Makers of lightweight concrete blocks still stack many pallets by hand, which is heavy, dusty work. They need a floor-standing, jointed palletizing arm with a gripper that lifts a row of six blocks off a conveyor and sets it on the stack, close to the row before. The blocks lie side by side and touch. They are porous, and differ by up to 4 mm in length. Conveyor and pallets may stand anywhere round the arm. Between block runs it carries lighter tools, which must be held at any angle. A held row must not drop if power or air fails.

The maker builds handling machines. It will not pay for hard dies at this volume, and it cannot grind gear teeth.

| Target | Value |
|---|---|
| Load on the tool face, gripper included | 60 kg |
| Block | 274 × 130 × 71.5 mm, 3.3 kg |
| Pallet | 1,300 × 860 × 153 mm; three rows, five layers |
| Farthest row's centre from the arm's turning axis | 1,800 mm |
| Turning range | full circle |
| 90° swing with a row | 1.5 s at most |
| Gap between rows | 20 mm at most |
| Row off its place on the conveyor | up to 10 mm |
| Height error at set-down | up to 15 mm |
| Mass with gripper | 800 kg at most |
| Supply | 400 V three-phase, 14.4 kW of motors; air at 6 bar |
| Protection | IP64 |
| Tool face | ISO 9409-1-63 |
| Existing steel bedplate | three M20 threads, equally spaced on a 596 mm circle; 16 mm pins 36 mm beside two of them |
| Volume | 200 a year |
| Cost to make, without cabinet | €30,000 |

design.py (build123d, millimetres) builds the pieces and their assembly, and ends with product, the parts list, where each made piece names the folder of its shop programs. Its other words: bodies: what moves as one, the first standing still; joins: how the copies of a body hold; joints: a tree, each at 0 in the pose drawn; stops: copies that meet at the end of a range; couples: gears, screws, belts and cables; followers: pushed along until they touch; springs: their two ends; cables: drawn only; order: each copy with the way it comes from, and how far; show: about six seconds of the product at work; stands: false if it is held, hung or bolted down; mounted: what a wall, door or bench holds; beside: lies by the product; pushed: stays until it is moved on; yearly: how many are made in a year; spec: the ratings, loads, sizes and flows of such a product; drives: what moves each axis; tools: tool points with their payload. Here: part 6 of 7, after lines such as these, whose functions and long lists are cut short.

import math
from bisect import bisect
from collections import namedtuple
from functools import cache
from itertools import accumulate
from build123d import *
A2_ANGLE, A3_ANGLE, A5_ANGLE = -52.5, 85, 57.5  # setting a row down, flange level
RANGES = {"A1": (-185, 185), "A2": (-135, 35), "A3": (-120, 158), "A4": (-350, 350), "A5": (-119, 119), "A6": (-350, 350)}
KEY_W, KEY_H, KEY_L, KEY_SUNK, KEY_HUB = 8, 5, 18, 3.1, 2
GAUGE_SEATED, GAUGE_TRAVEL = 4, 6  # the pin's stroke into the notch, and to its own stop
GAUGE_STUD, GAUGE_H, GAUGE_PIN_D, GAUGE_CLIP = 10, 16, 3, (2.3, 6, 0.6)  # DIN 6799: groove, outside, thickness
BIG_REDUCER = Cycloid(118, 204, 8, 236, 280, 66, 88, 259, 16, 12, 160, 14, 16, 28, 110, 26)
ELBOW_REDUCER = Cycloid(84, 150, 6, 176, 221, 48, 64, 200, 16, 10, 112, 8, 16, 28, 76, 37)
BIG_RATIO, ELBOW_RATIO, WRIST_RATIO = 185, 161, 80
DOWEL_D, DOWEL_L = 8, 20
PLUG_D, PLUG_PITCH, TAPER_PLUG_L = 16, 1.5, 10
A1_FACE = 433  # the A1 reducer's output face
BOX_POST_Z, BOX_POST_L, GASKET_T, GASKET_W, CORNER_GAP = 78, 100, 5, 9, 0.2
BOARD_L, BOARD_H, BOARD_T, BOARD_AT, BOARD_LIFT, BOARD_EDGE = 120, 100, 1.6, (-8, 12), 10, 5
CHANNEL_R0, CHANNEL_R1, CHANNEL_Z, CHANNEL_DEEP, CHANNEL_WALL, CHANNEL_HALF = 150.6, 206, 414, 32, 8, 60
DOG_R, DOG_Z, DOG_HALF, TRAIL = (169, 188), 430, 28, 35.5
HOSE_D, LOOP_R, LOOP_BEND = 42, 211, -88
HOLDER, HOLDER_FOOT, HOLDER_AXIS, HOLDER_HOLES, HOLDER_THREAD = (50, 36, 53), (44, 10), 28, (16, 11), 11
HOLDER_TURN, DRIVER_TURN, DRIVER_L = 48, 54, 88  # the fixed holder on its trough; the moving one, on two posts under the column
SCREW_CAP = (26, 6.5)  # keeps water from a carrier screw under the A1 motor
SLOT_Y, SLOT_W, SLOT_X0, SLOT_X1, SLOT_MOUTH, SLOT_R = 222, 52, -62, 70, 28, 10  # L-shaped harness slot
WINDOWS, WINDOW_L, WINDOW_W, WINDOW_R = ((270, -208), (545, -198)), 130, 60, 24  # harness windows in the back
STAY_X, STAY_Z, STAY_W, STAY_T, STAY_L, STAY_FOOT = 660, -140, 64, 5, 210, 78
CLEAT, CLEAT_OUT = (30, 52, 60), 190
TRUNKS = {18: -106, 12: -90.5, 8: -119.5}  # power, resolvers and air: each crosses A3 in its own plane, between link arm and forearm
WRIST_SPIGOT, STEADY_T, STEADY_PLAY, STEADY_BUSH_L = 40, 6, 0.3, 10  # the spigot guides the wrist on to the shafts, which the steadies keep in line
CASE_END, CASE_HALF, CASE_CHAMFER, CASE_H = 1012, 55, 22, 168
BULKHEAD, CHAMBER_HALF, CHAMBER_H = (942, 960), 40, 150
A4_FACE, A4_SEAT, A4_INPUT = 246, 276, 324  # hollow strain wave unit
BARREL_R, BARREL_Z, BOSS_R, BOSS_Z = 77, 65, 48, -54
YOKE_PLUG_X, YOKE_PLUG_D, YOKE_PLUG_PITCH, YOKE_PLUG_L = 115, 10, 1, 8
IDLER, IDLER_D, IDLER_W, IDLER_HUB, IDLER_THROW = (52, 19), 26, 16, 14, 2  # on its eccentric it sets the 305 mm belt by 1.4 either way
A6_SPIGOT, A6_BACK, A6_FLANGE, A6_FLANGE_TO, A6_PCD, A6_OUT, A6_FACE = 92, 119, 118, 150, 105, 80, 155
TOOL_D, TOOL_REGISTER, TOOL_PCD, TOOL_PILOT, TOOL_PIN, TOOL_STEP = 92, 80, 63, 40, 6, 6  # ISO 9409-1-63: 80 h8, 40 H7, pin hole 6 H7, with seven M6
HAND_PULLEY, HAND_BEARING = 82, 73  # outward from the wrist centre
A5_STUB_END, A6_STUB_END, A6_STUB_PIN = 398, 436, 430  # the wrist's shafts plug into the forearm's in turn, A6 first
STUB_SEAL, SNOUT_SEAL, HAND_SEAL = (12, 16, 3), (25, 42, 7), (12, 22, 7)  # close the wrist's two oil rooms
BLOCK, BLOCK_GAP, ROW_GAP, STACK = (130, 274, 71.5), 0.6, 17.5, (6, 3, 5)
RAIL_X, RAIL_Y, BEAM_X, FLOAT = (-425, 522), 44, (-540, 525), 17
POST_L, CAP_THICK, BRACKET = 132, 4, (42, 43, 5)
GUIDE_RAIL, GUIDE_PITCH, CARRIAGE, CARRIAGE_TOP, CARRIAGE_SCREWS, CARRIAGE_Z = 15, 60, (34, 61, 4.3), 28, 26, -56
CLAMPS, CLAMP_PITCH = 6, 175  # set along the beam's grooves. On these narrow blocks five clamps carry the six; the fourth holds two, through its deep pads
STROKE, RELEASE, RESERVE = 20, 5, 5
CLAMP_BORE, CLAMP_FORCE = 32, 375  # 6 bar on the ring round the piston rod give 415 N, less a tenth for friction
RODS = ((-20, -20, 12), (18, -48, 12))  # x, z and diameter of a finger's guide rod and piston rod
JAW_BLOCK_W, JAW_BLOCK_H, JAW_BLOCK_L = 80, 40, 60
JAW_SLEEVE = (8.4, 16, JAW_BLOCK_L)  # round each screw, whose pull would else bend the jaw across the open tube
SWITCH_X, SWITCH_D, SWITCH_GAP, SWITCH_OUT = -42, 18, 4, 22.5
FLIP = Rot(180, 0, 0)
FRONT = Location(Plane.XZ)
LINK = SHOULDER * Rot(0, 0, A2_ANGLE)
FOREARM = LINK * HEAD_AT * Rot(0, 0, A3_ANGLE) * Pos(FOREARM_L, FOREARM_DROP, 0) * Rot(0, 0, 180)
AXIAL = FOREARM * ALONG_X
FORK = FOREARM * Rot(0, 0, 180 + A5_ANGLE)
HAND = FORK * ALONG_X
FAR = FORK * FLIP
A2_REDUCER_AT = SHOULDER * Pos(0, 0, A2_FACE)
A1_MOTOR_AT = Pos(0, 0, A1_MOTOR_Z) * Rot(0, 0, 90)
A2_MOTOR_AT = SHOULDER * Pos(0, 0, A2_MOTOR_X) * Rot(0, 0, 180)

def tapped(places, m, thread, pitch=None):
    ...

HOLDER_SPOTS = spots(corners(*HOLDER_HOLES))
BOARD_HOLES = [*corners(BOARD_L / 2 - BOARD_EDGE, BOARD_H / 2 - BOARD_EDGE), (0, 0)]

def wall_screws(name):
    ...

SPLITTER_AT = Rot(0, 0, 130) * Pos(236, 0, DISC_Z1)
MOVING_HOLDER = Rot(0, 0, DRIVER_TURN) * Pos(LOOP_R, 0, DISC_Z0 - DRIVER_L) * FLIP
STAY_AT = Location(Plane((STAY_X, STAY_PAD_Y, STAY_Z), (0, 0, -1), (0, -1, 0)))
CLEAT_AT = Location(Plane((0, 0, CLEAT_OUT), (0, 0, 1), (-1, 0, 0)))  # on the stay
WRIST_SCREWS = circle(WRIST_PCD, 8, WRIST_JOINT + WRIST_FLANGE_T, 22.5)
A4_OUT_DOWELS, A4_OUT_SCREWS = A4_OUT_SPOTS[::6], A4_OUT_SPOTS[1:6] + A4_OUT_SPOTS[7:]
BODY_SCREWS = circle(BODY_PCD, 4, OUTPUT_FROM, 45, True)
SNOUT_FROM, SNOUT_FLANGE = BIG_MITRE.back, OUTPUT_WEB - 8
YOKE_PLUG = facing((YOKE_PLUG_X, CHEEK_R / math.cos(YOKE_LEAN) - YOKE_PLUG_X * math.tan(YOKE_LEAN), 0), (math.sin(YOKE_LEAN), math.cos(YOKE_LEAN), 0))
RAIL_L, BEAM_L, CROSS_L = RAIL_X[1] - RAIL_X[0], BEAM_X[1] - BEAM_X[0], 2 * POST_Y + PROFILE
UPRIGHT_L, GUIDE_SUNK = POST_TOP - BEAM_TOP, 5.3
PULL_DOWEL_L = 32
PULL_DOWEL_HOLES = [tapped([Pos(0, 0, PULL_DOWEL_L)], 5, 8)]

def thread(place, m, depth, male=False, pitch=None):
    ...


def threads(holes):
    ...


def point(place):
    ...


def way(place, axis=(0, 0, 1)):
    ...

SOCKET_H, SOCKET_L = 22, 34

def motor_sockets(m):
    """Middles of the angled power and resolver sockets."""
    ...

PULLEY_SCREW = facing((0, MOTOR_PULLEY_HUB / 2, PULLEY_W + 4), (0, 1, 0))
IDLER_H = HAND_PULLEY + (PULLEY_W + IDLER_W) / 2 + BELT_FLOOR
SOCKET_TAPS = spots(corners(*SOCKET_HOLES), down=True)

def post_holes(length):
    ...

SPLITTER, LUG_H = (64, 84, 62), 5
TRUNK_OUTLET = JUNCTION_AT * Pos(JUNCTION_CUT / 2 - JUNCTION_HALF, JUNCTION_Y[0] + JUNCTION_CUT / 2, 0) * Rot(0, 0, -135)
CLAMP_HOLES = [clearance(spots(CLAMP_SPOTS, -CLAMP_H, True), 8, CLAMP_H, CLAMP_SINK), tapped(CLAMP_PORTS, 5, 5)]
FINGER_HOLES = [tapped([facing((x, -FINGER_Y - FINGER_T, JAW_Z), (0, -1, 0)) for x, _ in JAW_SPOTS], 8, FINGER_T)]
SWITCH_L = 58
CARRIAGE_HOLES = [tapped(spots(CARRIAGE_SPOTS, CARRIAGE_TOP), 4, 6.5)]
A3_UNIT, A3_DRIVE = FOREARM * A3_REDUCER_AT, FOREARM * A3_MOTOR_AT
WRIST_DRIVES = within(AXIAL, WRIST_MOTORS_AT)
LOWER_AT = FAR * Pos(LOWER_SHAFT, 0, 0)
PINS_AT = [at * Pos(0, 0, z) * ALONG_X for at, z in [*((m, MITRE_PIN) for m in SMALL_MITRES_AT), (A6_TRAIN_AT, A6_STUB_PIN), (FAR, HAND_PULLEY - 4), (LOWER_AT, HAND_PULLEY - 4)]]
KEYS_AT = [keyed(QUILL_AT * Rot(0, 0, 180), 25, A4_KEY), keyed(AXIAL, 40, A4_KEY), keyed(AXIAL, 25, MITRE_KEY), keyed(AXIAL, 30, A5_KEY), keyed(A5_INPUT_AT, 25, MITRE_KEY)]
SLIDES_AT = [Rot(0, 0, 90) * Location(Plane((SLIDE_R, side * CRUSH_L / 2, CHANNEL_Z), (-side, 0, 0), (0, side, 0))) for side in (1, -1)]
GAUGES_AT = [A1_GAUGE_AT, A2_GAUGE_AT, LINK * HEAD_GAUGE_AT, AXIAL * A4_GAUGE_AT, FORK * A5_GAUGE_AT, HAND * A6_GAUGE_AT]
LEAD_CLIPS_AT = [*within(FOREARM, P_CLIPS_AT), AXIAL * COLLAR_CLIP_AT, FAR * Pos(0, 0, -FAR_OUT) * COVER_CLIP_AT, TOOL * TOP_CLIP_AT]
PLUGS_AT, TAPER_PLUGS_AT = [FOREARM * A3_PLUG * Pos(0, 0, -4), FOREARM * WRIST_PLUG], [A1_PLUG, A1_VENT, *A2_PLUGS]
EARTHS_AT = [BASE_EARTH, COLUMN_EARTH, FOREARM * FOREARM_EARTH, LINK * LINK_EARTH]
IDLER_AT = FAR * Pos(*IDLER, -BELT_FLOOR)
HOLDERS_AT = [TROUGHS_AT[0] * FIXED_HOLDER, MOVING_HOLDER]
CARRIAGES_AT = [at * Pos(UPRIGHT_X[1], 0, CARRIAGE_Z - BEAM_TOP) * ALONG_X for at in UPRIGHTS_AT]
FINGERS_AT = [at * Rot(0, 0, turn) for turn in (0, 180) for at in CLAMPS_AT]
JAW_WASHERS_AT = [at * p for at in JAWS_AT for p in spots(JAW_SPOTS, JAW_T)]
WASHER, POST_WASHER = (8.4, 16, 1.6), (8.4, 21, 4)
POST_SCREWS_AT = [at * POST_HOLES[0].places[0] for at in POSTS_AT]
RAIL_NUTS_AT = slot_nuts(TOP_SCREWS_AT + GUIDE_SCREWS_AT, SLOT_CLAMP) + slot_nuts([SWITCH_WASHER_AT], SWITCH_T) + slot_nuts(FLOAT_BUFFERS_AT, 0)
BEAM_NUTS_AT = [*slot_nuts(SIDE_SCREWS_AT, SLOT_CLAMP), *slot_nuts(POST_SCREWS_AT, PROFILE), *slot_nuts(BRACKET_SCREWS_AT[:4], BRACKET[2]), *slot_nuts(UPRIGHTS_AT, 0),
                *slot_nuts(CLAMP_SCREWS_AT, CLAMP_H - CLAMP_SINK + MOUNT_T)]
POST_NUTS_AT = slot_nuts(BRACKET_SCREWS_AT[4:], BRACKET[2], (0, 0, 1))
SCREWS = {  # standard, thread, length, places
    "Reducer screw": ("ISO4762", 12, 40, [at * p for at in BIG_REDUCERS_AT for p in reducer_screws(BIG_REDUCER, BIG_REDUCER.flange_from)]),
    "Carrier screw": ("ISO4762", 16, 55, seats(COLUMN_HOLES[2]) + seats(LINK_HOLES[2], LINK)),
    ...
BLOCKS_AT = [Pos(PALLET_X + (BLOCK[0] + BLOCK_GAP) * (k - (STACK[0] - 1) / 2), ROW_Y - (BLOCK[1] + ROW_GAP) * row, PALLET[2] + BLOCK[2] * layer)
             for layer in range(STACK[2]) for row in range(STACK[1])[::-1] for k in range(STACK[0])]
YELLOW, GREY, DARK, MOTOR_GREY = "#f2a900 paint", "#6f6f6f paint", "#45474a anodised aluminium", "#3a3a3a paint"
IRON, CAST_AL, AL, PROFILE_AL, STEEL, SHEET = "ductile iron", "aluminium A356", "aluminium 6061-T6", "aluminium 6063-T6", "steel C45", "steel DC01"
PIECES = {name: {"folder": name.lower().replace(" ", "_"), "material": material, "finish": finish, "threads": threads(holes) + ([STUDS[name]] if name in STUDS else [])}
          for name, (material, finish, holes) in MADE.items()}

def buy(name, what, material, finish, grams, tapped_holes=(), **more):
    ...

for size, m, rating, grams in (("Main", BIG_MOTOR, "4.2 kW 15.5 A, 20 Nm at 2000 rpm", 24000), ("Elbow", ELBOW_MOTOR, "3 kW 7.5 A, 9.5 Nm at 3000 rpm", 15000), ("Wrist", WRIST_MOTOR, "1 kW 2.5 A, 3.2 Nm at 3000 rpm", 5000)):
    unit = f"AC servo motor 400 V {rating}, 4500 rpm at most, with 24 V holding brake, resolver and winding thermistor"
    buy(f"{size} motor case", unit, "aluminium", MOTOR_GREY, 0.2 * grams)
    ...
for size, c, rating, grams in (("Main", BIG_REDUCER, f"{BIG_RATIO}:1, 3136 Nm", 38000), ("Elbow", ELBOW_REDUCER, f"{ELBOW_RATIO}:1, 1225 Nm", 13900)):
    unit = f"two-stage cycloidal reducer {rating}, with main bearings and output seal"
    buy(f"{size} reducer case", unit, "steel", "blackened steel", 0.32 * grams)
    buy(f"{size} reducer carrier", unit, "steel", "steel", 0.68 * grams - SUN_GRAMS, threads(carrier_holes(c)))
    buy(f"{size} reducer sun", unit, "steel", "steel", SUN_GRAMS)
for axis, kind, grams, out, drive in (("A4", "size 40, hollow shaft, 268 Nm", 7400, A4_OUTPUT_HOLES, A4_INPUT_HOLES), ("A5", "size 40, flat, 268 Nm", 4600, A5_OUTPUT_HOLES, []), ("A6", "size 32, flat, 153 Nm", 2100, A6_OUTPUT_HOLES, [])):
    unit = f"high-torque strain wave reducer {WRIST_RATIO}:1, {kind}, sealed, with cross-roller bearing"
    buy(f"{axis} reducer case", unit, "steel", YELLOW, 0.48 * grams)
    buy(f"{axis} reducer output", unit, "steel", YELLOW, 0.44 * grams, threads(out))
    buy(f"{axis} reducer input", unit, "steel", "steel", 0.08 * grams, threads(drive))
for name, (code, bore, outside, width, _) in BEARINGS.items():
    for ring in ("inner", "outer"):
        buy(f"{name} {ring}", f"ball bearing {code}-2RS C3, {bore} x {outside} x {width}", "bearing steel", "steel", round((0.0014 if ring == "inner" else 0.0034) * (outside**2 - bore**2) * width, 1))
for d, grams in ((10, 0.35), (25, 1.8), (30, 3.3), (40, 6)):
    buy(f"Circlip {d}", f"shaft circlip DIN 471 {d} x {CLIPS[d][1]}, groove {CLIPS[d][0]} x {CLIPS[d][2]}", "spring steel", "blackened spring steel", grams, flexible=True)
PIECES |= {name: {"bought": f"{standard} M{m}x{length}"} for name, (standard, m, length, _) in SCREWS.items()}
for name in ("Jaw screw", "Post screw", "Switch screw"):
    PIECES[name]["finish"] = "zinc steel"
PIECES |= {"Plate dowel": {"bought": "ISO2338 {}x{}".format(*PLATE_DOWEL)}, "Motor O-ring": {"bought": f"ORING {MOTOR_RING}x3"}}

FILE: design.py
PIECES |= {"Dowel": {"bought": f"ISO2338 {DOWEL_D}x{DOWEL_L}"}, "Tool dowel": {"bought": f"ISO2338 {TOOL_PIN}x40"}, "Flange dowel": {"bought": f"ISO2338 {TOOL_PIN}x16"},
           "Gauge clip": {"bought": f"DIN6799 {GAUGE_CLIP[0]}", "flexible": True}, "Washer": {"bought": "ISO7089 M8"}, "Board standoff": {"bought": f"STANDOFF M3x{BOARD_LIFT}"},
           "Main O-ring": {"bought": f"ORING {BIG_REDUCER.seal + 1}x3"}, "Elbow O-ring": {"bought": f"ORING {ELBOW_REDUCER.seal + 1}x3"}, "Lid washer": {"bought": "NYLON M6"},
           "Main case O-ring": {"bought": f"ORING {BIG_REDUCER.body - 5}x3"}, "Elbow case O-ring": {"bought": f"ORING {ELBOW_REDUCER.body - 5}x3"}}
buy("Bonded seal", "bonded seal M8, 8.7 x 14 x 1, nitrile, 400 bar", "steel", "zinc steel", 0.55)
buy("Collar washer", "hardened washer, 300 HV, {} x {} x {}".format(*WASHER), "hardened steel", "blackened steel", 1.8)
buy("Screw cap", "sealing end cap {} x {}, steel in nitrile".format(*SCREW_CAP), "rubber NBR", "black rubber", 6)
buy("Hose holder", f"split hose holder for {HOSE_D} mm, with strain-relief insert for 20, 12 and 8 mm and four M6 brass bushes", "PA6", "black plastic", 60, [thread(p * FLIP, 6, HOLDER_THREAD) for p in HOLDER_SPOTS])
buy("Post washer", "thick washer DIN 7349 8.4 x 21 x 4", "steel", "zinc steel", 9)
buy("Jaw sleeve", "spacer sleeve for M8, {} x {} x {}".format(*JAW_SLEEVE), "aluminium", "aluminium", 23.6)
buy("Shaft seal", "rotary shaft seal 30 x 47 x 7, type A, FKM", "rubber FKM", "black rubber", 16)
for name, sizes, grams in (("Snout seal", SNOUT_SEAL, 13), ("Hand seal", HAND_SEAL, 4), ("Stub seal", STUB_SEAL, 1)):
    buy(name, "rotary shaft seal {} x {} x {}, FKM".format(*sizes), "rubber FKM", "black rubber", grams)
buy("Needle bearing", "drawn cup needle bearing HK1210, 12 x 16 x 10, 4.9 kN", "bearing steel", "steel", 4.6)
buy("Stub spacer", "spacer ring 10 x 12 x 1", "steel", "steel", 0.3)
for name, bore in (("A5 steady bush", 30), ("A6 steady bush", 20)):
    buy(name, f"polymer plain bush {bore} x {bore + 2} x {STEADY_BUSH_L}", "acetal (POM)", "white plastic", bore / 25)
buy("Pull dowel", f"hardened dowel pin with M5 pulling thread, ISO 8735 {DOWEL_D} x {PULL_DOWEL_L}", "hardened steel", "steel", 11, threads(PULL_DOWEL_HOLES))
buy("Trunk cleat", "split cable clamp block with strain-relief inserts for 18, 12 and 8 mm", "PA6", "black plastic", 85)
buy("Oil plug", "screw plug DIN908 M16x1.5 with captive seal", "steel", YELLOW, 22, [thread(Pos(0, 0, -2), PLUG_D, 10, True, PLUG_PITCH)])
buy("Yoke plug", "taper screw plug DIN906 M10x1, steel, hexagon socket 5", "steel", "zinc steel", 3.6, [thread(Pos(), YOKE_PLUG_D, YOKE_PLUG_L, True, YOKE_PLUG_PITCH)])
buy("Taper plug", "taper screw plug DIN906 M16x1.5, steel, hexagon socket 8", "steel", "zinc steel", 12, [thread(Pos(), PLUG_D, TAPER_PLUG_L, True, PLUG_PITCH)])
buy("Earth lug", "bare ring terminal 6 mm2, M6", "copper", "tin", 2.1)
buy("Toothed washer", "toothed lock washer, serrated, S6, 6.4 x 10 x 0.7", "spring steel", "zinc steel", 0.25)
P_CLIP = "P-clip 15 mm, band 15 wide, rubber-lined steel, M6"
buy("Clip band", P_CLIP, "steel", "zinc steel", 11.2)
buy("Clip liner", P_CLIP, "rubber", "black rubber", 2.1, flexible=True)

buy("Box grommet", "split strain-relief grommet for a 25 mm hole, 12 mm cable", "rubber EPDM", "black rubber", 8)
buy("Slot grommet", f"split oblong cable grommet {SLOT_X1 - SLOT_X0} x {SLOT_W}", "rubber EPDM", "black rubber", 22)
buy("Window grommet", f"split oblong cable grommet {WINDOW_L} x {WINDOW_W}", "rubber EPDM", "black rubber", 28)
KEYWAY = f"keyway {KEY_W} JS9 x {KEY_HUB} to DIN 6885-3"
buy("Key", f"low parallel key DIN 6885-3 A {KEY_W} x {KEY_H} x {KEY_L}", STEEL, "steel", 5.1)
buy("Spring pin", "slotted spring pin ISO 8752 4 x 20", "spring steel", "oiled spring steel", 1.2)
buy("Large mitre gear", f"mitre gear m2, 32 teeth, hardened, bore 25, {KEYWAY}", "hardened steel", "steel", 210)
buy("Small mitre gear", "mitre gear m1.5, 20 teeth, hardened, bore 12, pin hole", "hardened steel", "steel", 40)
buy("Motor pulley", "timing pulley HTD 5M, 32 teeth, 15 mm belt, bore 14, keyway 5 JS9 to DIN 6885-1", "aluminium", "aluminium", 100, [thread(PULLEY_SCREW, 5, 7)])
buy("Quill pulley", f"timing pulley HTD 5M, 32 teeth, 15 mm belt, no flanges, bore 25 N7, {KEYWAY}", "steel", "blackened steel", 200)
buy("A4 pulley", f"timing pulley HTD 5M, 40 teeth, 15 mm belt, flanged, bore 40 N7, {KEYWAY}", "steel", "blackened steel", 275)
buy("A5 pulley", f"timing pulley HTD 5M, 40 teeth, 15 mm belt, flanged, bore 30 N7, {KEYWAY}", "steel", "blackened steel", 360)
buy("Hand pulley", "timing pulley HTD 5M, 24 teeth, 15 mm belt, flanged, bore 12, pin hole", "aluminium", "aluminium", 55)
buy("Plain pulley", "timing pulley HTD 5M, 24 teeth, 15 mm belt, no flanges, bore 12, pin hole", "aluminium", "aluminium", 50)
buy("Motor belt", "timing belt HTD 5M, high-torque grade, aramid cord, 15 wide, 400 long, 80 teeth", "rubber", "black rubber", 25)
buy("Hand belt", "timing belt HTD 5M, high-torque grade, aramid cord, 15 wide, 305 long, 61 teeth", "rubber", "black rubber", 19)
for name in ("Idler hub", "Idler roller"):
    buy(name, f"belt tension roller {IDLER_D} x {IDLER_W} with ball bearing, on an eccentric for M5", "steel", "steel", 26)
buy("Motor socket", "heavy-duty panel socket, 24 + 12 poles and earth, 500 V 40 A, with sealed back and cord grip", "aluminium", GREY, 600, threads([tapped(SOCKET_TAPS, 4, 7)]))
for name, key, what, grams in (("Data socket", "data", "socket housing, 17 poles, 24 V and RS-485", 380), ("Probe socket", "service", "panel socket, 5 poles, for the mastering probe", 45), ("Box vent", "vent", "pressure-equalising vent IP66", 30)):
    buy(name, what, "aluminium", GREY, grams, threads([tapped(wall_screws(key), 4, 7)]))
buy("Air inlet", "bulkhead push-in fitting M14x1, 8 mm tube, 10 bar", "brass", "nickel", 30, [thread(Pos(), 14, 22, True, 1)])
buy("Air inlet nut", "panel nut M14x1", "brass", "nickel", 5, [thread(Pos(0, 0, 5), 14, 5, pitch=1)])
for name, length, grams in (("Box post", BOX_POST_L, 62), ("Driver post", DRIVER_L, 55)):
    buy(name, f"hexagon standoff M6 x {length:g}, male-female", "steel", "zinc steel", grams, [thread(Pos(), 6, 10, True), *threads(post_holes(length))])
buy("Harness splitter", "potted harness junction for A1 and A2, with terminals, keyed plug connectors, cord grips and air coupling", "PA6", "black plastic", 450)
buy("Harness junction", "potted harness junction for A3 to A6 and the tool, with terminals, keyed plug connectors, cord grips and air coupling", "PA6", "black plastic", 420)
buy("Slot nut", "T-slot nut for profile, slot 10, M8, drop-in with ball, steel", "mild steel", "zinc steel", 17.7, [thread(Pos(0, 0, 1.8), 8, 9.3)])
buy("End cap", "profile end cap 45 x 45, with ribbed peg", "PA6", "#55575a plastic", 9)
buy("Corner bracket", "die-cast corner bracket 45 x 45", "aluminium", "#45474a paint", 58)
GUIDE_UNIT = f"linear ball rail guide, size 15, sealed carriage on {UPRIGHT_L - 1} mm of rail, 11 kN, 100 Nm"
buy("Guide rail", GUIDE_UNIT, "bearing steel", "steel", 125)
buy("Guide carriage", GUIDE_UNIT, "bearing steel", "blackened steel", 180, threads(CARRIAGE_HOLES))
buy("Float buffer", "rubber stop buffer 30 x 25 with M8 stud", "rubber", "black rubber", 30, [thread(Pos(), 8, 11, True)])
CLAMP_UNIT = f"three-position twin-cylinder parallel gripper with rack set, bore {CLAMP_BORE}, rods {RODS[1][2]}, 6 bar {CLAMP_FORCE} N closing, stroke {STROKE + RESERVE} mm a finger, middle stop at {RELEASE + RESERVE}"
# A body weighs what is left round its two cylinders, with the pistons; a finger, its aluminium plate and two steel rods
buy("Clamp body", CLAMP_UNIT, "aluminium", "aluminium", 1050, threads(CLAMP_HOLES))
for name in ("Front finger", "Rear finger"):
    buy(name, CLAMP_UNIT, "aluminium", DARK, 710, threads(FINGER_HOLES))
buy("Air tee", "push-in branch tee M5, 4 mm tube, 10 bar", "brass", "black plastic", 6, [thread(Pos(), 5, 4, True)])
buy("Air elbow", "push-in elbow M5, 4 mm tube, 10 bar", "brass", "black plastic", 5, [thread(Pos(), 5, 4, True)])
buy("Valve block", "valve block: 5/2 solenoid valve with two coils and 3/2 valve for the middle stop, 24 V DC 3 W, with check valves, pressure switch, keyed M12 plugs and air coupling", "aluminium", "aluminium", 400)
buy("Proximity switch", "inductive proximity switch M18, 24 V PNP, 8 mm", "brass", "nickel", 60, [thread(Pos(0, 0, SWITCH_L), SWITCH_D, SWITCH_L - 3, True, 1)])
buy("Switch nut", "panel nut M18x1", "brass", "nickel", 8, [thread(Pos(0, 0, 4), SWITCH_D, 4, pitch=1)])
buy("Pallet", "wooden block pallet", "pine", "pine", 27000, prop=True)
buy("Block", "lightweight concrete block", "concrete", "#8b887e paint", 3300, prop=True)  # a row of 20 kg and the gripper's 39 stay under the rating


def copies(name, first=1, last=None):
    return [f"{name}-{k}" for k in range(first, (last or first) + 1)]


def each(*names, k=1):
    return [f"{name}-{k}" for name in names]


def every(*names):
    return [c for name in names for c in copies(name, 1, len(SCREWS[name][3]))]


def motor(size, k):
    return each(*(f"{size} motor {part}" for part in ("case", "stator", "brake", "resolver")), k=k)


def bearing(name, k=1):
    return [f"{name} bearing inner-{k}", f"{name} bearing outer-{k}"]


def gauge(k):
    return each("Zero gauge", "Gauge spring", k=k)


def gauge_clips(k):
    return copies("Gauge clip", 2 * k - 1, 2 * k)


def jaw_set(k):
    return [*each("Jaw block", "Jaw", "Jaw pad", k=k), *copies("Washer", 2 * k - 1, 2 * k), *copies("Jaw screw", 2 * k - 1, 2 * k), *copies("Jaw sleeve", 2 * k - 1, 2 * k)]


def air_fittings(k):
    return copies("Air tee", 3 * k - 2, 3 * k) if k < CLAMPS else copies("Air elbow", 1, 3)


ROW = range(1, CLAMPS + 1)
CASE_RING, OUTPUT_RING = BIG_REDUCER.screws, BIG_REDUCER.out_screws
GAUGED = dict(enumerate(zip(("column", "column", "link arm", "forearm", "fork", "fork"), GAUGES_AT), 1))
GAUGE_ENDS = {k: (GAUGE_TRAVEL, [gauge_clips(k)[1], f"Zero gauge-{k}"]) for k in GAUGED} | {k: (GAUGE_SEATED, [f"Gauge pin-{k}", link]) for k, link in ((1, "Base-1"), (4, "Output collar-1"), (6, "Tool flange-1"))}
LAYER = STACK[0] * STACK[1]
CARRIED = copies("Block", len(BLOCKS_AT) - STACK[0] + 1, len(BLOCKS_AT))
RAIL_NUTS = copies("Slot nut", 1, len(RAIL_NUTS_AT))
BEAM_NUTS = copies("Slot nut", len(RAIL_NUTS) + 1, len(RAIL_NUTS) + len(BEAM_NUTS_AT))
POST_NUTS = copies("Slot nut", len(RAIL_NUTS + BEAM_NUTS) + 1, len(RAIL_NUTS + BEAM_NUTS) + len(POST_NUTS_AT))
SWITCH_WASHER = f"Washer-{len(JAW_WASHERS_AT) + 1}"
BODIES = {
    "base": ["Base-1"],
    "trailing stop": ["Crush buffer-1", *copies("Slide plate", 1, 2), *every("Slide screw")],
    "column": [*each("Column", "Slot cover", "Slot grommet", "A2 buffer", "Harness splitter", "Main reducer carrier", "Main O-ring", "Dowel"), "A2 buffer-2", *copies("Buffer screw", 1, 2), *copies("Taper plug", 2, 4), *motor("Main", 1), *motor("Main", 2),
               *each("Main reducer case", "Main case O-ring", "Earth lug", "Toothed washer", "Earth screw", k=2),
               "Hose holder-2", *copies("Driver post", 1, 2), *every("Driver screw"), *copies("Screw cap", 1, OUTPUT_RING), *copies("Motor O-ring", 1, 2),
               *copies("Shaft seal", 1, 2), *gauge(1), *gauge(2), *copies("Reducer screw", CASE_RING + 1, 2 * CASE_RING), *copies("Carrier screw", 1, OUTPUT_RING), *every("Harness screw", "Motor screw", "Hood screw")],
    "A1 rotor": each("Main motor rotor", "Input pinion", "Bonded seal", "Pinion screw", "Main reducer sun"),
    "A2 rotor": [*each("Main motor rotor", "Bonded seal", "Main reducer sun", k=2), *each("Shoulder pinion", "Shoulder pinion screw")],
    "link arm": [*each("Link arm", "Shoulder cover", "Elbow cover", "Elbow reducer carrier", "Elbow O-ring"), *each("Main reducer carrier", "Main O-ring", k=2), *copies("Dowel", 2, 3), *gauge(3), *copies("Window grommet", 1, 2),
                 *each("Trunk stay", "Trunk cleat"), *each("Earth lug", "Toothed washer", "Earth screw", k=4), *copies("Carrier screw", OUTPUT_RING + 1, 2 * OUTPUT_RING), *every("Elbow carrier screw", "Cover screw", "Stay screw", "Cleat screw")],
    "forearm": [*each("Forearm", "Elbow reducer case", "Elbow case O-ring", "Oil plug", "Harness junction", "Motor plate", "Wrist neck", "Front ring", "A4 reducer case", "Tube bearing outer", "Plate bearing outer", "Tube steady"), "Dowel-4", *gauge(4),
                *each("Shaft seal", "Earth lug", "Toothed washer", "Earth screw", k=3), *copies("Clip band", 1, 2), *copies("Clip liner", 1, 2), *copies("Clip screw", 1, 2), *copies("A3 buffer", 1, 2), *copies("Buffer screw", 3, 4),
                *motor("Elbow", 1), *motor("Wrist", 1), *motor("Wrist", 2), *motor("Wrist", 3), *copies("Motor belt", 1, 2), *copies("Hatch cover", 1, 2), *copies("Plate dowel", 1, 2), "Quill-1", *copies("Quill bearing outer", 1, 2),
                *every("Elbow reducer screw", "Elbow motor screw", "Motor plate screw", "Quill screw", "Wrist motor screw", "Wrist screw", "Ring screw", "Junction screw", "Hatch screw")],
    "A3 rotor": [*each("Elbow motor rotor", "Elbow pinion", "Elbow pinion screw", "Elbow reducer sun"), "Bonded seal-3"],
    "A4 rotor": [*each("Wrist motor rotor", "Quill shaft", "Quill pulley", "Key"), "Circlip 25-4", *copies("Quill bearing inner", 1, 2)],
    "A5 rotor": ["Wrist motor rotor-2", *each("Motor pulley", "Pulley screw")],
    "A4 shaft": [*each("A4 tube", "A4 pulley", "A4 hub", "A4 reducer input", "Tube bearing inner", "A5 steady bush"), "Key-2", *copies("Circlip 40", 1, 2), *every("Hub screw")],
    "wrist": [*each("Wrist body", "Output collar", "Bearing snout", "A4 reducer output", "A5 reducer case", "Trunnion", "Cheek bearing inner"), "Oil plug-2", *copies("Snout bearing outer", 1, 2), *copies("Hand bearing outer", 1, 2),
              *copies("Dowel", 5, 7), *copies("Collar washer", 1, len(A4_OUT_SCREWS)), *each("Snout seal", "Hand seal"), *each("Clip band", "Clip liner", "Clip screw", k=3), *every("Collar screw", "Body screw", "A5 reducer screw", "Trunnion screw")],
    "A5 shaft": [*each("A5 tube", "A5 stub", "A5 pulley", "Circlip 30", "Plate bearing inner", "Large mitre gear"), *copies("Key", 3, 4), *copies("Circlip 25", 1, 2), *copies("Snout bearing inner", 1, 2), *each("Stub bearing outer", "Tail bearing outer"),
                 *copies("Needle bearing", 1, 2), *each("Stub seal", "A6 steady bush")],
    "A5 input": ["A5 reducer input-1", "Large mitre gear-2", "Key-5", "Circlip 25-3"],
    "A6 rotor": ["Wrist motor rotor-3", *each("A6 tube", "Tube screw", "A6 stub", "Small mitre gear", "Spring pin", "Stub spacer", "Circlip 10", "Stub bearing inner", "Tail bearing inner"), "Spring pin-5"],
    "cross shaft": ["Hand shaft-1", "Hand pulley-1", "Small mitre gear-2", "Spring pin-2", "Spring pin-6", *copies("Hand bearing inner", 1, 2)],
    "fork": [*each("Fork", "A5 reducer output", "Cheek cap", "Cartridge", "Belt cover", "Hand belt", "Idler hub", "Idler screw", "A6 reducer case", "Cheek bearing outer", "Gauge post"), *gauge(5), *gauge(6), *copies("Pull dowel", 1, 2), *copies("Hand bearing outer", 3, 4),
             "Hand seal-2", "Yoke plug-1", *each("Clip band", "Clip liner", "Clip screw", k=4), *every("Gauge post screw", "Fork screw", "Cap screw", "Cartridge screw", "Belt cover screw", "A6 reducer screw")],
    "idler": ["Idler roller-1"],
    "lower shaft": ["Hand shaft-2", "Plain pulley-1", "Small mitre gear-3", "Spring pin-3", "Spring pin-7", *copies("Hand bearing inner", 3, 4)],
    "A6 input": ["A6 reducer input-1", "Small mitre gear-4", "Spring pin-4"],
    "flange": [*each("Tool flange", "A6 reducer output", "Flange dowel", "Adapter", "Tool dowel", "Top plate", "Switch bracket", "Proximity switch"), SWITCH_WASHER, *RAIL_NUTS, *copies("End cap", 1, 4),
               *(c for name in ("Rail", "Guide plate", "Guide carriage", "Switch nut") for c in copies(name, 1, 2)), *copies("Float buffer", 1, 4), *each("Clip band", "Clip liner", "Clip screw", k=5),
               *every("Carriage screw", "Flange screw", "Adapter screw", "Top screw", "Guide screw", "Switch screw")],
    "beam": [*each("Beam", "Flag", "Flag block", "Valve block"), *copies("Post", 1, 4), *copies("Post washer", 1, 4), *copies("Corner bracket", 1, 4), *copies("Cross member", 1, 2), *copies("End cap", 5, 8), *BEAM_NUTS, *POST_NUTS,
             *copies("Guide upright", 1, 2), *copies("Guide rail", 1, 2), *every("Guide rail screw"),
             *(c for k in ROW for c in each("Clamp mount", "Clamp body", k=k) + air_fittings(k)), *CARRIED, *every("Side screw", "Post screw", "Bracket screw", "Core screw", "Rod screw", "Clamp screw", "Flag screw")],
    **{f"jaw {k}": [finger, *jaw_set(k)] for k, finger in enumerate(copies("Front finger", 1, CLAMPS) + copies("Rear finger", 1, CLAMPS), 1)},
    **{f"gauge pin {k}": [f"Gauge pin-{k}", *gauge_clips(k)] for k in GAUGED},
}


def hinge(name, on, moves, frame, **more):
    return {"name": name, "type": "hinge", "on": on, "moves": moves, "at": point(frame), "axis": way(frame), **more}


def main_axis(name, on, moves, frame, posed=0):
    return hinge(name, on, moves, frame, range=[limit - posed for limit in RANGES[name]])


JOINTS = [
    main_axis("A1", "base", "column", Pos(0, 0, A1_FACE)),
    main_axis("A2", "column", "link arm", A2_REDUCER_AT, A2_ANGLE),
    main_axis("A3", "link arm", "forearm", A3_UNIT, A3_ANGLE),
    main_axis("A4", "forearm", "wrist", AXIAL * Pos(0, 0, A4_FACE)),
    main_axis("A5", "wrist", "fork", FOREARM, A5_ANGLE),
    main_axis("A6", "fork", "flange", HAND * Pos(0, 0, A6_FACE)),
    hinge("trailing stop", "base", "trailing stop", Pos(0, 0, CHANNEL_Z), range=[-TRAIL, TRAIL], lifts_off=True),
    *(hinge(body, on, body, frame) for body, on, frame in (
        ("A1 rotor", "column", A1_MOTOR_AT), ("A2 rotor", "column", A2_MOTOR_AT), ("A3 rotor", "forearm", A3_DRIVE), ("A4 rotor", "forearm", WRIST_DRIVES[0]), ("A5 rotor", "forearm", WRIST_DRIVES[1]),
        ("A4 shaft", "forearm", AXIAL * Pos(0, 0, BULKHEAD[1])), ("A5 shaft", "wrist", AXIAL * Pos(0, 0, SNOUT_FLANGE)), ("A6 rotor", "wrist", AXIAL * Pos(0, 0, A5_STUB_END)), ("A5 input", "wrist", FOREARM * Pos(0, 0, BARREL_Z)),
        ("cross shaft", "wrist", FAR * Pos(0, 0, HAND_BEARING)), ("lower shaft", "fork", LOWER_AT * Pos(0, 0, HAND_BEARING)), ("A6 input", "fork", HAND * Pos(0, 0, A6_BACK)),
        ("idler", "fork", IDLER_AT * Pos(0, 0, IDLER_H - IDLER_W / 2)))),
    {"name": "float", "type": "slide", "on": "flange", "moves": "beam", "at": point(CARRIAGES_AT[0] * Pos(0, 0, GUIDE_RAIL / 2)), "axis": [0, 0, 1], "range": [0, FLOAT], "holds_by": "load"},
    *({"name": f"gauge pin {k}", "type": "slide", "on": body, "moves": f"gauge pin {k}", "at": point(at), "axis": way(at * FLIP), "range": [0, GAUGE_ENDS[k][0]]} for k, (body, at) in GAUGED.items()),
    # From the block to fully open. With no block a finger closes RESERVE further
    *({"name": f"jaw {k}", "type": "slide", "on": "beam", "moves": f"jaw {k}", "at": point(at * Pos(RODS[1][0], 0, RODS[1][1])), "axis": way(at, (0, -1, 0)), "range": [0, STROKE]} for k, at in enumerate(FINGERS_AT, 1)),
]
# The mitre gears' backlash is set by shims under the flanges of the A5 and A6 reducers and the trunnion; they are left out
COUPLES = [
    {"follows": "A1 rotor", "drive": "A1", "ratio": BIG_RATIO - 1, "between": ["Main reducer sun-1", "Main reducer carrier-1"], "unit": True},
    {"follows": "A2 rotor", "drive": "A2", "ratio": BIG_RATIO, "between": ["Main reducer sun-2", "Main reducer carrier-2"], "unit": True},
    {"follows": "A3 rotor", "drive": "A3", "ratio": -ELBOW_RATIO, "between": ["Elbow reducer sun-1", "Elbow reducer carrier-1"], "unit": True},
    *({"follows": body, "drive": axis, "ratio": -WRIST_RATIO, "between": [f"{axis} reducer input-1", f"{axis} reducer output-1"], "unit": True} for axis, body in (("A4", "A4 shaft"), ("A5", "A5 input"), ("A6", "A6 input"))),
    {"follows": "A4 rotor", "drive": "A4 shaft", "between": ["Quill pulley-1", "A4 pulley-1"], "belt": "Motor belt-1"},
    {"follows": "A5 shaft", "drive": "A5 input", "ratio": -1, "between": ["Large mitre gear-1", "Large mitre gear-2"]},
    {"follows": "A5 rotor", "drive": "A5 shaft", "between": ["Motor pulley-1", "A5 pulley-1"], "belt": "Motor belt-2"},
    {"follows": "lower shaft", "drive": "A6 input", "ratio": -1, "between": ["Small mitre gear-3", "Small mitre gear-4"]},
    {"follows": "cross shaft", "drive": "lower shaft", "between": ["Hand pulley-1", "Plain pulley-1"], "belt": "Hand belt-1"},
    {"follows": "idler", "drive": "lower shaft", "between": ["Idler roller-1", "Plain pulley-1"], "belt": "Hand belt-1", "crossed": True},
    {"follows": "A6 rotor", "drive": "cross shaft", "ratio": -1, "between": ["Small mitre gear-1", "Small mitre gear-2"]},
    *({"follows": f"jaw {k + CLAMPS}", "drive": f"jaw {k}", "ratio": 1, "between": each("Rear finger", "Front finger", k=k), "unit": True} for k in ROW),
]
# At the joint: the motor's torque x ratio x 0.85 (cycloidal) or 0.75 (strain wave and belts), or the reducer's rating if that is less.
# Rated torque holds to the motor's rated speed; the top speed is for the short moves of a cycle.
DRIVES = [{"joint": joint, "by": each(f"{size} motor stator", f"{size} motor rotor", k=k), "rated": rated, "peak": peak, "speed": speed, "brake": True, **({"with": other} if other else {})} for joint, size, k, rated, peak, speed, other in (
    ("A1", "Main", 1, 3136, 7840, 128, None), ("A2", "Main", 2, 3136, 7840, 102, None), ("A3", "Elbow", 1, 1225, 3060, 128, None),
    ("A4", "Wrist", 1, 240, 675, 260, None), ("A5", "Wrist", 2, 240, 675, 245, "A4"), ("A6", "Wrist", 3, 153, 395, 322, "A4"))]
DRIVES += [{"joint": f"jaw {k}", "by": each("Clamp body", "Front finger", k=k), "rated": CLAMP_FORCE, "peak": CLAMP_FORCE, "speed": 25} for k in ROW]

UP, DOWN, RIGHT, LEFT, BACK, FORE = [0, 0, 1], [0, 0, -1], [1, 0, 0], [-1, 0, 0], [0, 1, 0], [0, -1, 0]
REAR, NOSE = way(AXIAL), way(AXIAL, (0, 0, -1))


def put(what, source=None, travel=0):
    return {"put": [what] if isinstance(what, str) else what, **({"from": source, "travel": travel} if source else {})}


def screwed(name, first=1, last=None):
    """Screws that go in from one side."""
    _, _, length, places = SCREWS[name]
    return put(copies(name, first, last or len(places)), way(places[first - 1]), length + 60)


def past(screw, travel, place):
    """A flange screw of the wrist, which is brought in from the side."""
    return {"put": [screw], "path": [way(AXIAL * place, (0, 0, travel)), way(AXIAL, (3 * place.position.X, 3 * place.position.Y, 0))]}


def gauge_in(k):
    """A zero gauge, built up with its pin and spring."""
    at, (keeper, seat) = GAUGES_AT[k - 1], gauge_clips(k)
    out, side = way(at), way(at, (1, 0, 0))
    return group(f"gauge {k}", out, 50, f"Zero gauge-{k}", put(f"Gauge spring-{k}", out, 20), *group(f"gauge pin {k}", out, 40, f"Gauge pin-{k}", put(seat, side, 10)), put(keeper, side, 10))


def clipped_on(k):
    return [put(each("Clip band", "Clip liner", k=k), way(LEAD_CLIPS_AT[k - 1]), 30), screwed("Clip screw", k, k)]


def buffers_on(axis):
    first = 2 * axis - 3
    return [step for k in (0, 1) for step in (put(f"A{axis} buffer-{k + 1}", LEFT, 80), screwed("Buffer screw", first + k, first + k))]


def guide(k):
    """A rail guide on its upright, screwed to its plate."""
    inward = way(CARRIAGES_AT[k - 1])
    return [*group(f"guide {k}", UP, 100, f"Guide upright-{k}", put(f"Guide rail-{k}", inward, 10), screwed("Guide rail screw", 2 * k - 1, 2 * k), put(f"Guide carriage-{k}", UP, 90)), screwed("Carriage screw", 4 * k - 3, 4 * k)]


def group(name, source, travel, first, *steps):
    return [{"group": name, "steps": [put(first), *steps]}, put("@" + name, source, travel)]


def pinned(k):
    return put(f"Spring pin-{k}", way(PINS_AT[k - 1]), 30)


def key_in(k):
    return put(f"Key-{k}", way(KEYS_AT[k - 1]), 10)


def motor_with_pinion(axis, size, k, pinion, screw, frame):
    return group(f"A{axis} motor", way(frame), 200, [*motor(size, k), f"{size} motor rotor-{k}"], put(f"{pinion}-1", way(frame * FLIP), 50), put(f"Bonded seal-{axis}", way(frame * FLIP), 10), screwed(screw))


def reducer(size, k=1):
    return each(*(f"{size} reducer {part}" for part in (("case", "carrier", "sun") if size in ("Main", "Elbow") else ("case", "output", "input"))), k=k)


def ringed(axis, size, k, source, travel):
    """A cycloidal reducer, with the O-ring stretched on to its spigot."""
    return group(f"A{axis} reducer", source, travel, reducer(size, k), put(f"{size} case O-ring-{k}", [-v for v in source], 30))


def earthed(k):
    return [*(put(part, way(EARTHS_AT[k - 1]), 10) for part in each("Earth lug", "Toothed washer", k=k)), screwed("Earth screw", k, k)]


def hand_drive(k, housing, pulley, *more):
    """A bearing housing with its shaft, gear and pulley. The seal goes on back first, over a fitting sleeve."""
    return group(housing.lower(), LEFT, 110, housing + "-1", *more, put(bearing("Hand", 2 * k), LEFT, 12), put(f"Hand shaft-{k}", LEFT, 90), put(f"Hand seal-{k}", RIGHT, 40), put(bearing("Hand", 2 * k - 1), RIGHT, 30),
                 put(f"Small mitre gear-{k + 1}", RIGHT, 25), pinned(k + 1), put(pulley + "-1", LEFT, 30), pinned(k + 5))


def swung_in(what, angle):
    """Lowered into the drum beside the trailing stop's channel, and turned under it."""
    return {**put(what, UP, 200), "turn": {"at": [0, 0, 0], "axis": UP, "angle": angle}}


def clamp(k):
    steps = [put(air_fittings(k), UP, 20)]
    for j, side in ((k, FORE), (k + CLAMPS, BACK)):
        block, jaw, pad, *small = jaw_set(j)
        steps += [put(block, side, 20), put(small[4:], side, JAW_BLOCK_L + 10), *group(f"jaw {j}", side, 20, jaw, put(pad, [-v for v in side], 10)), put(small[:2], side, 10), screwed("Jaw screw", 2 * j - 1, 2 * j)]
    return group(f"clamp {k}", DOWN, 30, each("Clamp body", "Front finger", "Rear finger", k=k), *steps)


ORDER = [
    put("Base-1"), put("Taper plug-1", BACK, 120), *earthed(1),
    *group("trough", UP, 400, "Hose trough-1", put("Hose holder-1", UP, 20), screwed("Holder screw")), put("Hose trough-2", UP, 400), screwed("Trough screw", 1, 4), swung_in("Hose trough-3", -120), screwed("Trough screw", 5),
    # The harness is laid in now. Its moving holder waits on the upper trough until the column is on, and is drawn up by its two screws
    {"group": "driver", "steps": [put("Hose holder-2"), put(copies("Driver post", 1, 2), UP, 20)]}, swung_in("@driver", -60),
    *ringed(1, "Main", 1, UP, 200), screwed("Reducer screw", 1, CASE_RING), put(["Main O-ring-1", "Dowel-1"], UP, 60),
    *group("trailing stop", UP, 60, "Crush buffer-1", put("Slide plate-1", way(SLIDES_AT[0]), 10), put("Slide plate-2", way(SLIDES_AT[1]), 10), screwed("Slide screw", 1, 1), screwed("Slide screw", 2, 2)),
    *group("connector plate", BACK, 40, "Connector plate-1", put(["Motor socket-1", "Air inlet-1"], BACK, 30), screwed("Socket screw"), put("Air inlet nut-1", FORE, 30)), screwed("Plate screw"),
    *group("box", RIGHT, 20, "Box-1", put(copies("Board standoff", 1, len(BOARD_HOLES)), LEFT, 15), put("Data socket-1", BACK, 15), put("Probe socket-1", UP, 15), put("Box vent-1", DOWN, 15), *(screwed("Wall screw", k, k + 1) for k in (1, 3, 5))),
    put([*copies("Box post", 1, 4), "Box grommet-1"], RIGHT, 120), put("Resolver board-1", RIGHT, 100), screwed("Board screw"),
    *group("lid", RIGHT, 10, "Box lid-1", put("Box gasket-1", LEFT, 10)), put(copies("Lid washer", 1, 4), RIGHT, 10), screwed("Lid screw"),
    *group("column", UP, 80, "Column-1", put("Shaft seal-1", UP, 400), put("Shaft seal-2", RIGHT, 80), put("Taper plug-2", UP, 20), put(copies("Taper plug", 3, 4), RIGHT, 70), *gauge_in(1), *gauge_in(2), *buffers_on(2)),
    screwed("Carrier screw", 1, OUTPUT_RING), screwed("Driver screw"), put([*copies("Screw cap", 1, OUTPUT_RING), "Motor O-ring-1"], UP, 20), *motor_with_pinion(1, "Main", 1, "Input pinion", "Pinion screw", A1_MOTOR_AT), screwed("Motor screw", 1, 4),
    put("Slot grommet-1", UP, 30), put(["Harness splitter-1", "Slot cover-1"], UP, 30), screwed("Harness screw"), screwed("Hood screw"), *earthed(2),
    *ringed(2, "Main", 2, LEFT, 100), screwed("Reducer screw", CASE_RING + 1), put(["Main O-ring-2", "Dowel-2"], LEFT, 30),
    *group("link arm", LEFT, 80, "Link arm-1", put(copies("Window grommet", 1, 2), way(LINK * FRONT), 30), *gauge_in(3), *earthed(4),
           put("Trunk stay-1", way(LINK * STAY_AT), 10), screwed("Stay screw"), put("Trunk cleat-1", RIGHT, 10), screwed("Cleat screw")),
    screwed("Carrier screw", OUTPUT_RING + 1), put("Shoulder cover-1", LEFT, 60), screwed("Cover screw", 1, 6),
    put("Motor O-ring-2", RIGHT, 20), *motor_with_pinion(2, "Main", 2, "Shoulder pinion", "Shoulder pinion screw", A2_MOTOR_AT), screwed("Motor screw", 5, 8),
    *group("forearm", RIGHT, 60, "Forearm-1", *buffers_on(3), put("Shaft seal-3", LEFT, 90), *ringed(3, "Elbow", 1, LEFT, 80), screwed("Elbow reducer screw"), put(["Elbow O-ring-1", "Dowel-3", "Harness junction-1"], LEFT, 30), screwed("Junction screw"),
           put("Oil plug-1", way(PLUGS_AT[0]), 30), *earthed(3), *clipped_on(1), *clipped_on(2),
           # The bearing is pressed on to the tube by its inner ring, and into the bulkhead by its outer one; the warm pulley follows
           *group("A4 shaft", REAR, 700, "A4 tube-1", put("A5 steady bush-1", NOSE, 80), put("Circlip 40-1", REAR, 40), put(bearing("Tube"), REAR, 40), key_in(2)),
           put("A4 pulley-1", REAR, 60), put("Circlip 40-2", REAR, 40), put("Tube steady-1", NOSE, 60), put(copies("Plate dowel", 1, 2), REAR, 20), {"put": ["Motor belt-1"], "in_place": "wound"},
           # On the bench the bearing is pressed into the plate by its outer ring, and the tube into the inner ring, which is backed through the middle motor's bore
           *group("A5 drive", REAR, 700, "Motor plate-1", put(bearing("Plate"), NOSE, 10),
                  *group("A5 shaft", NOSE, 20, "A5 tube-1", put("A6 steady bush-1", NOSE, 90), put("Circlip 30-1", REAR, 30), key_in(4), put("A5 pulley-1", REAR, 30)), {"put": ["Motor belt-2"], "in_place": "wound"}),
           screwed("Motor plate screw"),
           # The quill's front bearing is pressed in by its outer ring and backed through the bore for the shaft; the rear one follows under a sleeve that bears on both rings.
           # Each motor goes in slid toward the middle, while its belt is held open through the hatch; it is then drawn out until the belt sounds its note
           *group("A4 motor", REAR, 90, "Quill-1", put(bearing("Quill", 1), NOSE, 20), *group("quill shaft", NOSE, 60, "Quill shaft-1", key_in(1), put("Quill pulley-1", NOSE, 30)),
                  put(bearing("Quill", 2), REAR, 30), put("Circlip 25-4", REAR, 20), put([*motor("Wrist", 1), "Wrist motor rotor-1"], REAR, 60)), screwed("Quill screw"),
           *group("A5 motor", REAR, 70, [*motor("Wrist", 2), "Wrist motor rotor-2"], put("Motor pulley-1", NOSE, 40), screwed("Pulley screw")),
           *group("A6 motor", REAR, 700, [*motor("Wrist", 3), "Wrist motor rotor-3"], put("A6 tube-1", NOSE, 60), screwed("Tube screw")), screwed("Wrist motor screw"), put(copies("Hatch cover", 1, 2), LEFT, 80), screwed("Hatch screw")),
    screwed("Elbow carrier screw"), put("Elbow cover-1", LEFT, 60), screwed("Cover screw", 7, 12),
    *motor_with_pinion(3, "Elbow", 1, "Elbow pinion", "Elbow pinion screw", A3_DRIVE), screwed("Elbow motor screw"),
    *group("wrist", NOSE, 120, "Wrist neck-1", put("Dowel-4", REAR, 20),
           *group("A4 reducer", NOSE, 120, reducer("A4"), put("A4 hub-1", REAR, 10), screwed("Hub screw"), put(copies("Dowel", 5, 6), NOSE, 20)), put("Front ring-1", NOSE, 30), screwed("Ring screw"),
           *group("collar", NOSE, 30, "Output collar-1", put("Dowel-7", NOSE, 20)), *gauge_in(4),
           # The A5 stub goes in first; its seal follows in view, back first, over a fitting sleeve that covers groove and keyway
           *group("snout", NOSE, 260, "Bearing snout-1", *group("A5 stub", REAR, 220, "A5 stub-1", put("Circlip 25-2", REAR, 180), put(bearing("Snout", 2), NOSE, 220)),
                  put("Snout seal-1", NOSE, 50), put(bearing("Snout", 1), NOSE, 40), key_in(3),
                  put("Large mitre gear-1", NOSE, 30), put("Circlip 25-1", NOSE, 15), *(put(part, NOSE, 70) for part in ("Stub seal-1", "Needle bearing-2", "Needle bearing-1")), put(bearing("Stub"), NOSE, 15),
                  *group("A6 stub", NOSE, 430, "A6 stub-1", put("Small mitre gear-1", NOSE, 25), pinned(1)), put(bearing("Tail"), REAR, 50), put("Stub spacer-1", REAR, 45), put("Circlip 10-1", REAR, 45), pinned(5)),
           put(copies("Collar washer", 1, len(A4_OUT_SCREWS)), NOSE, 50), screwed("Collar screw"), *group("wrist body", NOSE, 200, "Wrist body-1", put("Oil plug-2", way(PLUGS_AT[1]), 20)),
           *(past(f"Body screw-{k}", 45, p) for k, p in enumerate(BODY_SCREWS, 1)),
           *group("A5 reducer", RIGHT, 60, reducer("A5"), key_in(5), put("Large mitre gear-2", LEFT, 30), put("Circlip 25-3", LEFT, 15)), screwed("A5 reducer screw"),
           *group("fork", DOWN, 160, "Fork-1", put("Yoke plug-1", way(FORK * YOKE_PLUG), 20)), *gauge_in(5), put(copies("Pull dowel", 1, 2), RIGHT, 50), screwed("Fork screw"), put("Cheek cap-1", RIGHT, 10), screwed("Cap screw"),
           *hand_drive(1, "Trunnion", "Hand pulley", put(bearing("Cheek"), RIGHT, 50)), screwed("Trunnion screw"), *hand_drive(2, "Cartridge", "Plain pulley"), screwed("Cartridge screw"),
           # With 5 mm of slack the belt is hooked over the flanged pulley and slid on to the plain one; the idler then takes the slack up
           {"put": ["Hand belt-1"], "in_place": "wound"}, put(each("Idler hub", "Idler roller"), LEFT, 40), screwed("Idler screw"), put("Belt cover-1", LEFT, 10), screwed("Belt cover screw"),
           *group("A6 reducer", DOWN, 50, reducer("A6"), put("Small mitre gear-4", UP, 25), pinned(4)), screwed("A6 reducer screw"),
           put("Flange dowel-1", DOWN, 20), put("Tool flange-1", DOWN, 10), screwed("Flange screw"), put("Gauge post-1", DOWN, 40), screwed("Gauge post screw"), *gauge_in(6)),
    *(past(f"Wrist screw-{k}", 50, p) for k, p in enumerate(WRIST_SCREWS, 1)), *clipped_on(3), *clipped_on(4),
    *group("adapter", DOWN, 50, "Adapter-1", put("Tool dowel-1", DOWN, 50)), *group("top plate", DOWN, 20, "Top plate-1", *clipped_on(5)), screwed("Adapter screw"),
    *group("gripper", DOWN, 100, "Beam-1", put(BEAM_NUTS, RIGHT, BEAM_L), put(["Post-1", "Post-3"], FORE, 10), put(["Post-2", "Post-4"], BACK, 10), put(POST_NUTS, UP, POST_L),
           *(step for k, at in enumerate(POST_SCREWS_AT, 1) for step in (put(f"Post washer-{k}", way(at), 10), screwed("Post screw", k, k))),
           put(copies("Corner bracket", 1, 4), UP, POST_L), *(screwed("Bracket screw", k, k) for k in range(1, 9)), put("Flag block-1", FORE, 10), screwed("Side screw", 1, 1), put("Flag-1", RIGHT, 10), screwed("Flag screw"),
           put("Valve block-1", BACK, 10), screwed("Side screw", 2, 3), put(copies("Clamp mount", 1, CLAMPS), DOWN, 10), *(step for k in ROW for step in clamp(k)), screwed("Clamp screw"),
           *group("rails", UP, 110, "Guide plate-1", put(copies("Rail", 1, 2), DOWN, 10), put(RAIL_NUTS, RIGHT, RAIL_L), put("Guide plate-2", UP, 10), screwed("Guide screw"), *guide(1), *guide(2), put(copies("Float buffer", 1, 4), UP, 40),
                  put(copies("End cap", 1, 2), LEFT, 15), put(copies("End cap", 3, 4), RIGHT, 15), put("Switch bracket-1", FORE, 10), put(SWITCH_WASHER, FORE, 10), screwed("Switch screw"),
                  *group("switch", RIGHT, 30, "Proximity switch-1", put("Switch nut-2", RIGHT, 60)), put("Switch nut-1", LEFT, 20)),
           put(copies("Cross member", 1, 2), UP, 10), screwed("Core screw"), screwed("Rod screw"), put(copies("End cap", 5, 6), FORE, 15), put(copies("End cap", 7, 8), BACK, 15)),
    screwed("Top screw"), put("Pallet-1", FORE, 300), *(put(copies("Block", k * LAYER + 1, (k + 1) * LAYER), RIGHT, 1000) for k in range(STACK[2])),
]
# Bought rings, bushes, seals and dowels are drawn nominal: their grip lies in their own tolerance or in a seat ground to k5
# The wrist's mitre gears run in two oil rooms, each with a plug and a lip seal on every shaft. Their flanges, the belt cover and the hatches are set with sealant, which isn't listed
JOINS = [
    *([f"Board standoff-{k}", "Box-1", "press"] for k in range(1, len(BOARD_HOLES) + 1)),
    *([f"Window grommet-{k}", "Link arm-1", "glue"] for k in (1, 2)), ["Slot grommet-1", "Column-1", "glue"], ["Box gasket-1", "Box lid-1", "glue"],
    *([f"Jaw pad-{k}", f"Jaw-{k}", "glue"] for k in range(1, 2 * CLAMPS + 1)),
    *([f"Shaft seal-{k}", housing, "press"] for k, housing in enumerate(each("Column", "Column", "Forearm"), 1)),
    *([part, seat, "press"] for part, seat in (
        ("Snout seal-1", "Bearing snout-1"), ("Hand seal-1", "Trunnion-1"), ("Hand seal-2", "Cartridge-1"), ("Stub seal-1", "A5 stub-1"), ("Needle bearing-1", "A5 stub-1"), ("Needle bearing-2", "A5 stub-1"),
        ("Tube steady-1", "Forearm-1"), ("A5 steady bush-1", "A4 tube-1"), ("A6 steady bush-1", "A5 tube-1"), ("Pull dowel-1", "Fork-1"), ("Pull dowel-2", "Fork-1"), ("Flange dowel-1", "A6 reducer output-1"))),
    *([clip, f"Gauge pin-{k}", "snap"] for k in GAUGED for clip in gauge_clips(k)),
    *([f"End cap-{k + 1}", f"{'Rail' if k < 4 else 'Cross member'}-{k % 2 + 1}", "press"] for k in range(8)),
    *([f"Spring pin-{k}", part, "press"] for k, part in enumerate(("A6 stub-1", "Hand shaft-1", "Hand shaft-2", "A6 reducer input-1", "A6 stub-1", "Hand shaft-1", "Hand shaft-2"), 1)),
    *([f"Dowel-{k}", part, "press"] for k, part in enumerate((*copies("Main reducer carrier", 1, 2), *each("Elbow reducer carrier", "Wrist neck", "A4 reducer output", "A4 reducer output", "Output collar")), 1)),
    *([f"Plate dowel-{k}", "Forearm-1", "press"] for k in (1, 2)), *([cap, "Column-1", "press"] for cap in copies("Screw cap", 1, OUTPUT_RING)),
    *([*each(pulley, seat), "press"] for pulley, seat in (("Quill pulley", "Quill shaft"), ("A4 pulley", "A4 tube"), ("A5 pulley", "A5 tube"))),
    ["Tool dowel-1", "Adapter-1", "press"], ["Box grommet-1", "Base-1", "press"],
    *([ring, part, "press"] for ring, part in (
        ("Tube bearing outer-1", "Forearm-1"), ("Quill bearing outer-1", "Quill-1"), ("Quill bearing outer-2", "Quill-1"), ("Plate bearing outer-1", "Motor plate-1"), ("Cheek bearing outer-1", "Fork-1"), ("Cheek bearing inner-1", "Trunnion-1"),
        ("Plate bearing inner-1", "A5 tube-1"), ("Snout bearing inner-2", "A5 stub-1"), ("Tail bearing inner-1", "A6 stub-1"),
        ("Tube bearing inner-1", "A4 tube-1"), ("Quill bearing inner-1", "Quill shaft-1"), ("Quill bearing inner-2", "Quill shaft-1"))),
    *([clip, part, "snap"] for clip, part in (
        ("Circlip 40-1", "A4 tube-1"), ("Circlip 40-2", "A4 tube-1"), ("Circlip 30-1", "A5 tube-1"), ("Circlip 25-1", "A5 stub-1"), ("Circlip 25-2", "A5 stub-1"), ("Circlip 25-3", "A5 reducer input-1"), ("Circlip 25-4", "Quill shaft-1"), ("Circlip 10-1", "A6 stub-1"))),
    *([f"Block-{k}", f"Block-{k - LAYER}" if k > LAYER else "Pallet-1", "rests"] for k in range(1, len(BLOCKS_AT) - STACK[0] + 1)),
]


def cable(d, finish, *legs):
    """legs: a body, a frame, and the corners that the cable rounds in it."""
    marks = [(body, (frame * Pos(*p)).position) for body, frame, *points in legs for p in points]
    through = []
    for k, ((body, a), (last, b)) in enumerate(zip(marks, marks[1:])):
        share = 0 if k == 0 else 1 if k == len(marks) - 2 else 0.5
        through.append([last if share == 1 else body, [round(v, 1) for v in a + (b - a) * share], [round(v, 3) for v in (b - a).normalized()]])
    return {"d": d, "finish": finish, "through": through}


INLET_Z, RISER_R, HOOD_Z = 136, 229, 538  # the harness enters the drum, rises past the trailing stop's channel, and leaves under the slot's cover


def polar(angle, r, z):
    return (r * math.cos(math.radians(angle)), r * math.sin(math.radians(angle)), z)

def hose_legs(out=0, up=0):
    """From holder to holder round the pedestal, so far off the hose's middle; its bend rolls along as A1 turns."""
    (fixed, moving), half, r = (at * Pos(out, 0, HOLDER_AXIS) for at in HOLDERS_AT), HOLDER[1] / 2, LOOP_R + out
    low, high = fixed.position.Z - up, moving.position.Z + up
    bend = LOOP_BEND - math.degrees((high - low) / 2 / r)
    return [("base", fixed, (0, half, -up), (0, 0, -up), (0, -2 * half, -up)), ("base", Pos(), *(polar(a, r + 6, low) for a in (-10, -38, -66, -94)), polar(bend, r + 6, low + 50), polar(bend, r + 6, high - 50)),
            ("column", Pos(), *(polar(a, r + 6, high) for a in (-94, -65, -36, -7, 22))), ("column", moving, (0, 2 * half, -up), (0, 0, -up), (0, -half, -up))]


def base_loop(d, finish, place, up, *start):
    """From the connectors through the hose and the column's slot. place: where it lies in the hose; up: where, above and below it."""
    shift, high = math.degrees(up / RISER_R), MOVING_HOLDER.position.Z - HOLDER_AXIS + place[1]
    return cable(d, finish, ("base", Pos(), *start, (-30, 236, INLET_Z - up), polar(50, LOOP_R + 9 + place[0], INLET_Z - up)), *hose_legs(*place),
                 ("column", Pos(), polar(80 - shift, RISER_R + 2, high), polar(87 - shift, RISER_R, HOOD_Z + up - 4), polar(119.5, RISER_R - 3, HOOD_Z + up)))


def up_the_link(across):
    """From the column through the link arm, as far as its upper window."""
    (x1, z1), (x2, z2) = WINDOWS
    return [("column", SPLITTER_AT, (across, SPLITTER[1] / 2, 36), (across, 150, 36)), ("column", Pos(z1 - 1.4 * across, 0, 0), (-30, -20, 545), (0, -200, 560), (0, -160, 760), (0, -170, 920)),
            ("link arm", LINK * Pos(0, 0, -across), (60, -190, z1), (x1 - 70, -160, z1), (x1 + 70, -40, z1), (x2 - 60, -30, z2), (x2 + 25, -145, z2))]


# The loop at the elbow, 1050 long, hangs free between cleat and junction, in the gap between link arm and forearm.
# It lays itself round the drum as A3 goes to -120, opens toward 158, and nowhere bends under a radius of 60
ELBOW_LOOP = [(1260, -140), (1390, -240), (1530, -170), (1490, 10), (1300, 95), (1150, 95)]


def arm_trunk(d, finish, across):
    cleat, (first, *rest) = LINK * STAY_AT * CLEAT_AT * Pos(0, 0, TRUNKS[d] - STAY_Z), [(x, y, TRUNKS[d]) for x, y in ELBOW_LOOP]
    return cable(d, finish, *up_the_link(across), ("link arm", cleat, (-120, -50, -14), (-60, 0, 0), (-CLEAT[0] / 2, 0, 0), (CLEAT[0] / 2, 0, 0), (60, 0, 0)), ("link arm", FOREARM, first), ("forearm", FOREARM, *rest),
                 ("forearm", FOREARM * TRUNK_OUTLET * Pos(0, 0, -CASE_HALF - TRUNKS[d]), (60, 0, 0), (0, 0, 0)))


def socket(frame, m, k, lead=50):
    """The last two corners of a lead that comes along its motor."""
    return (frame * motor_sockets(m)[k], (0, 0, -SOCKET_L / 2 - lead), (0, 0, -SOCKET_L / 2))
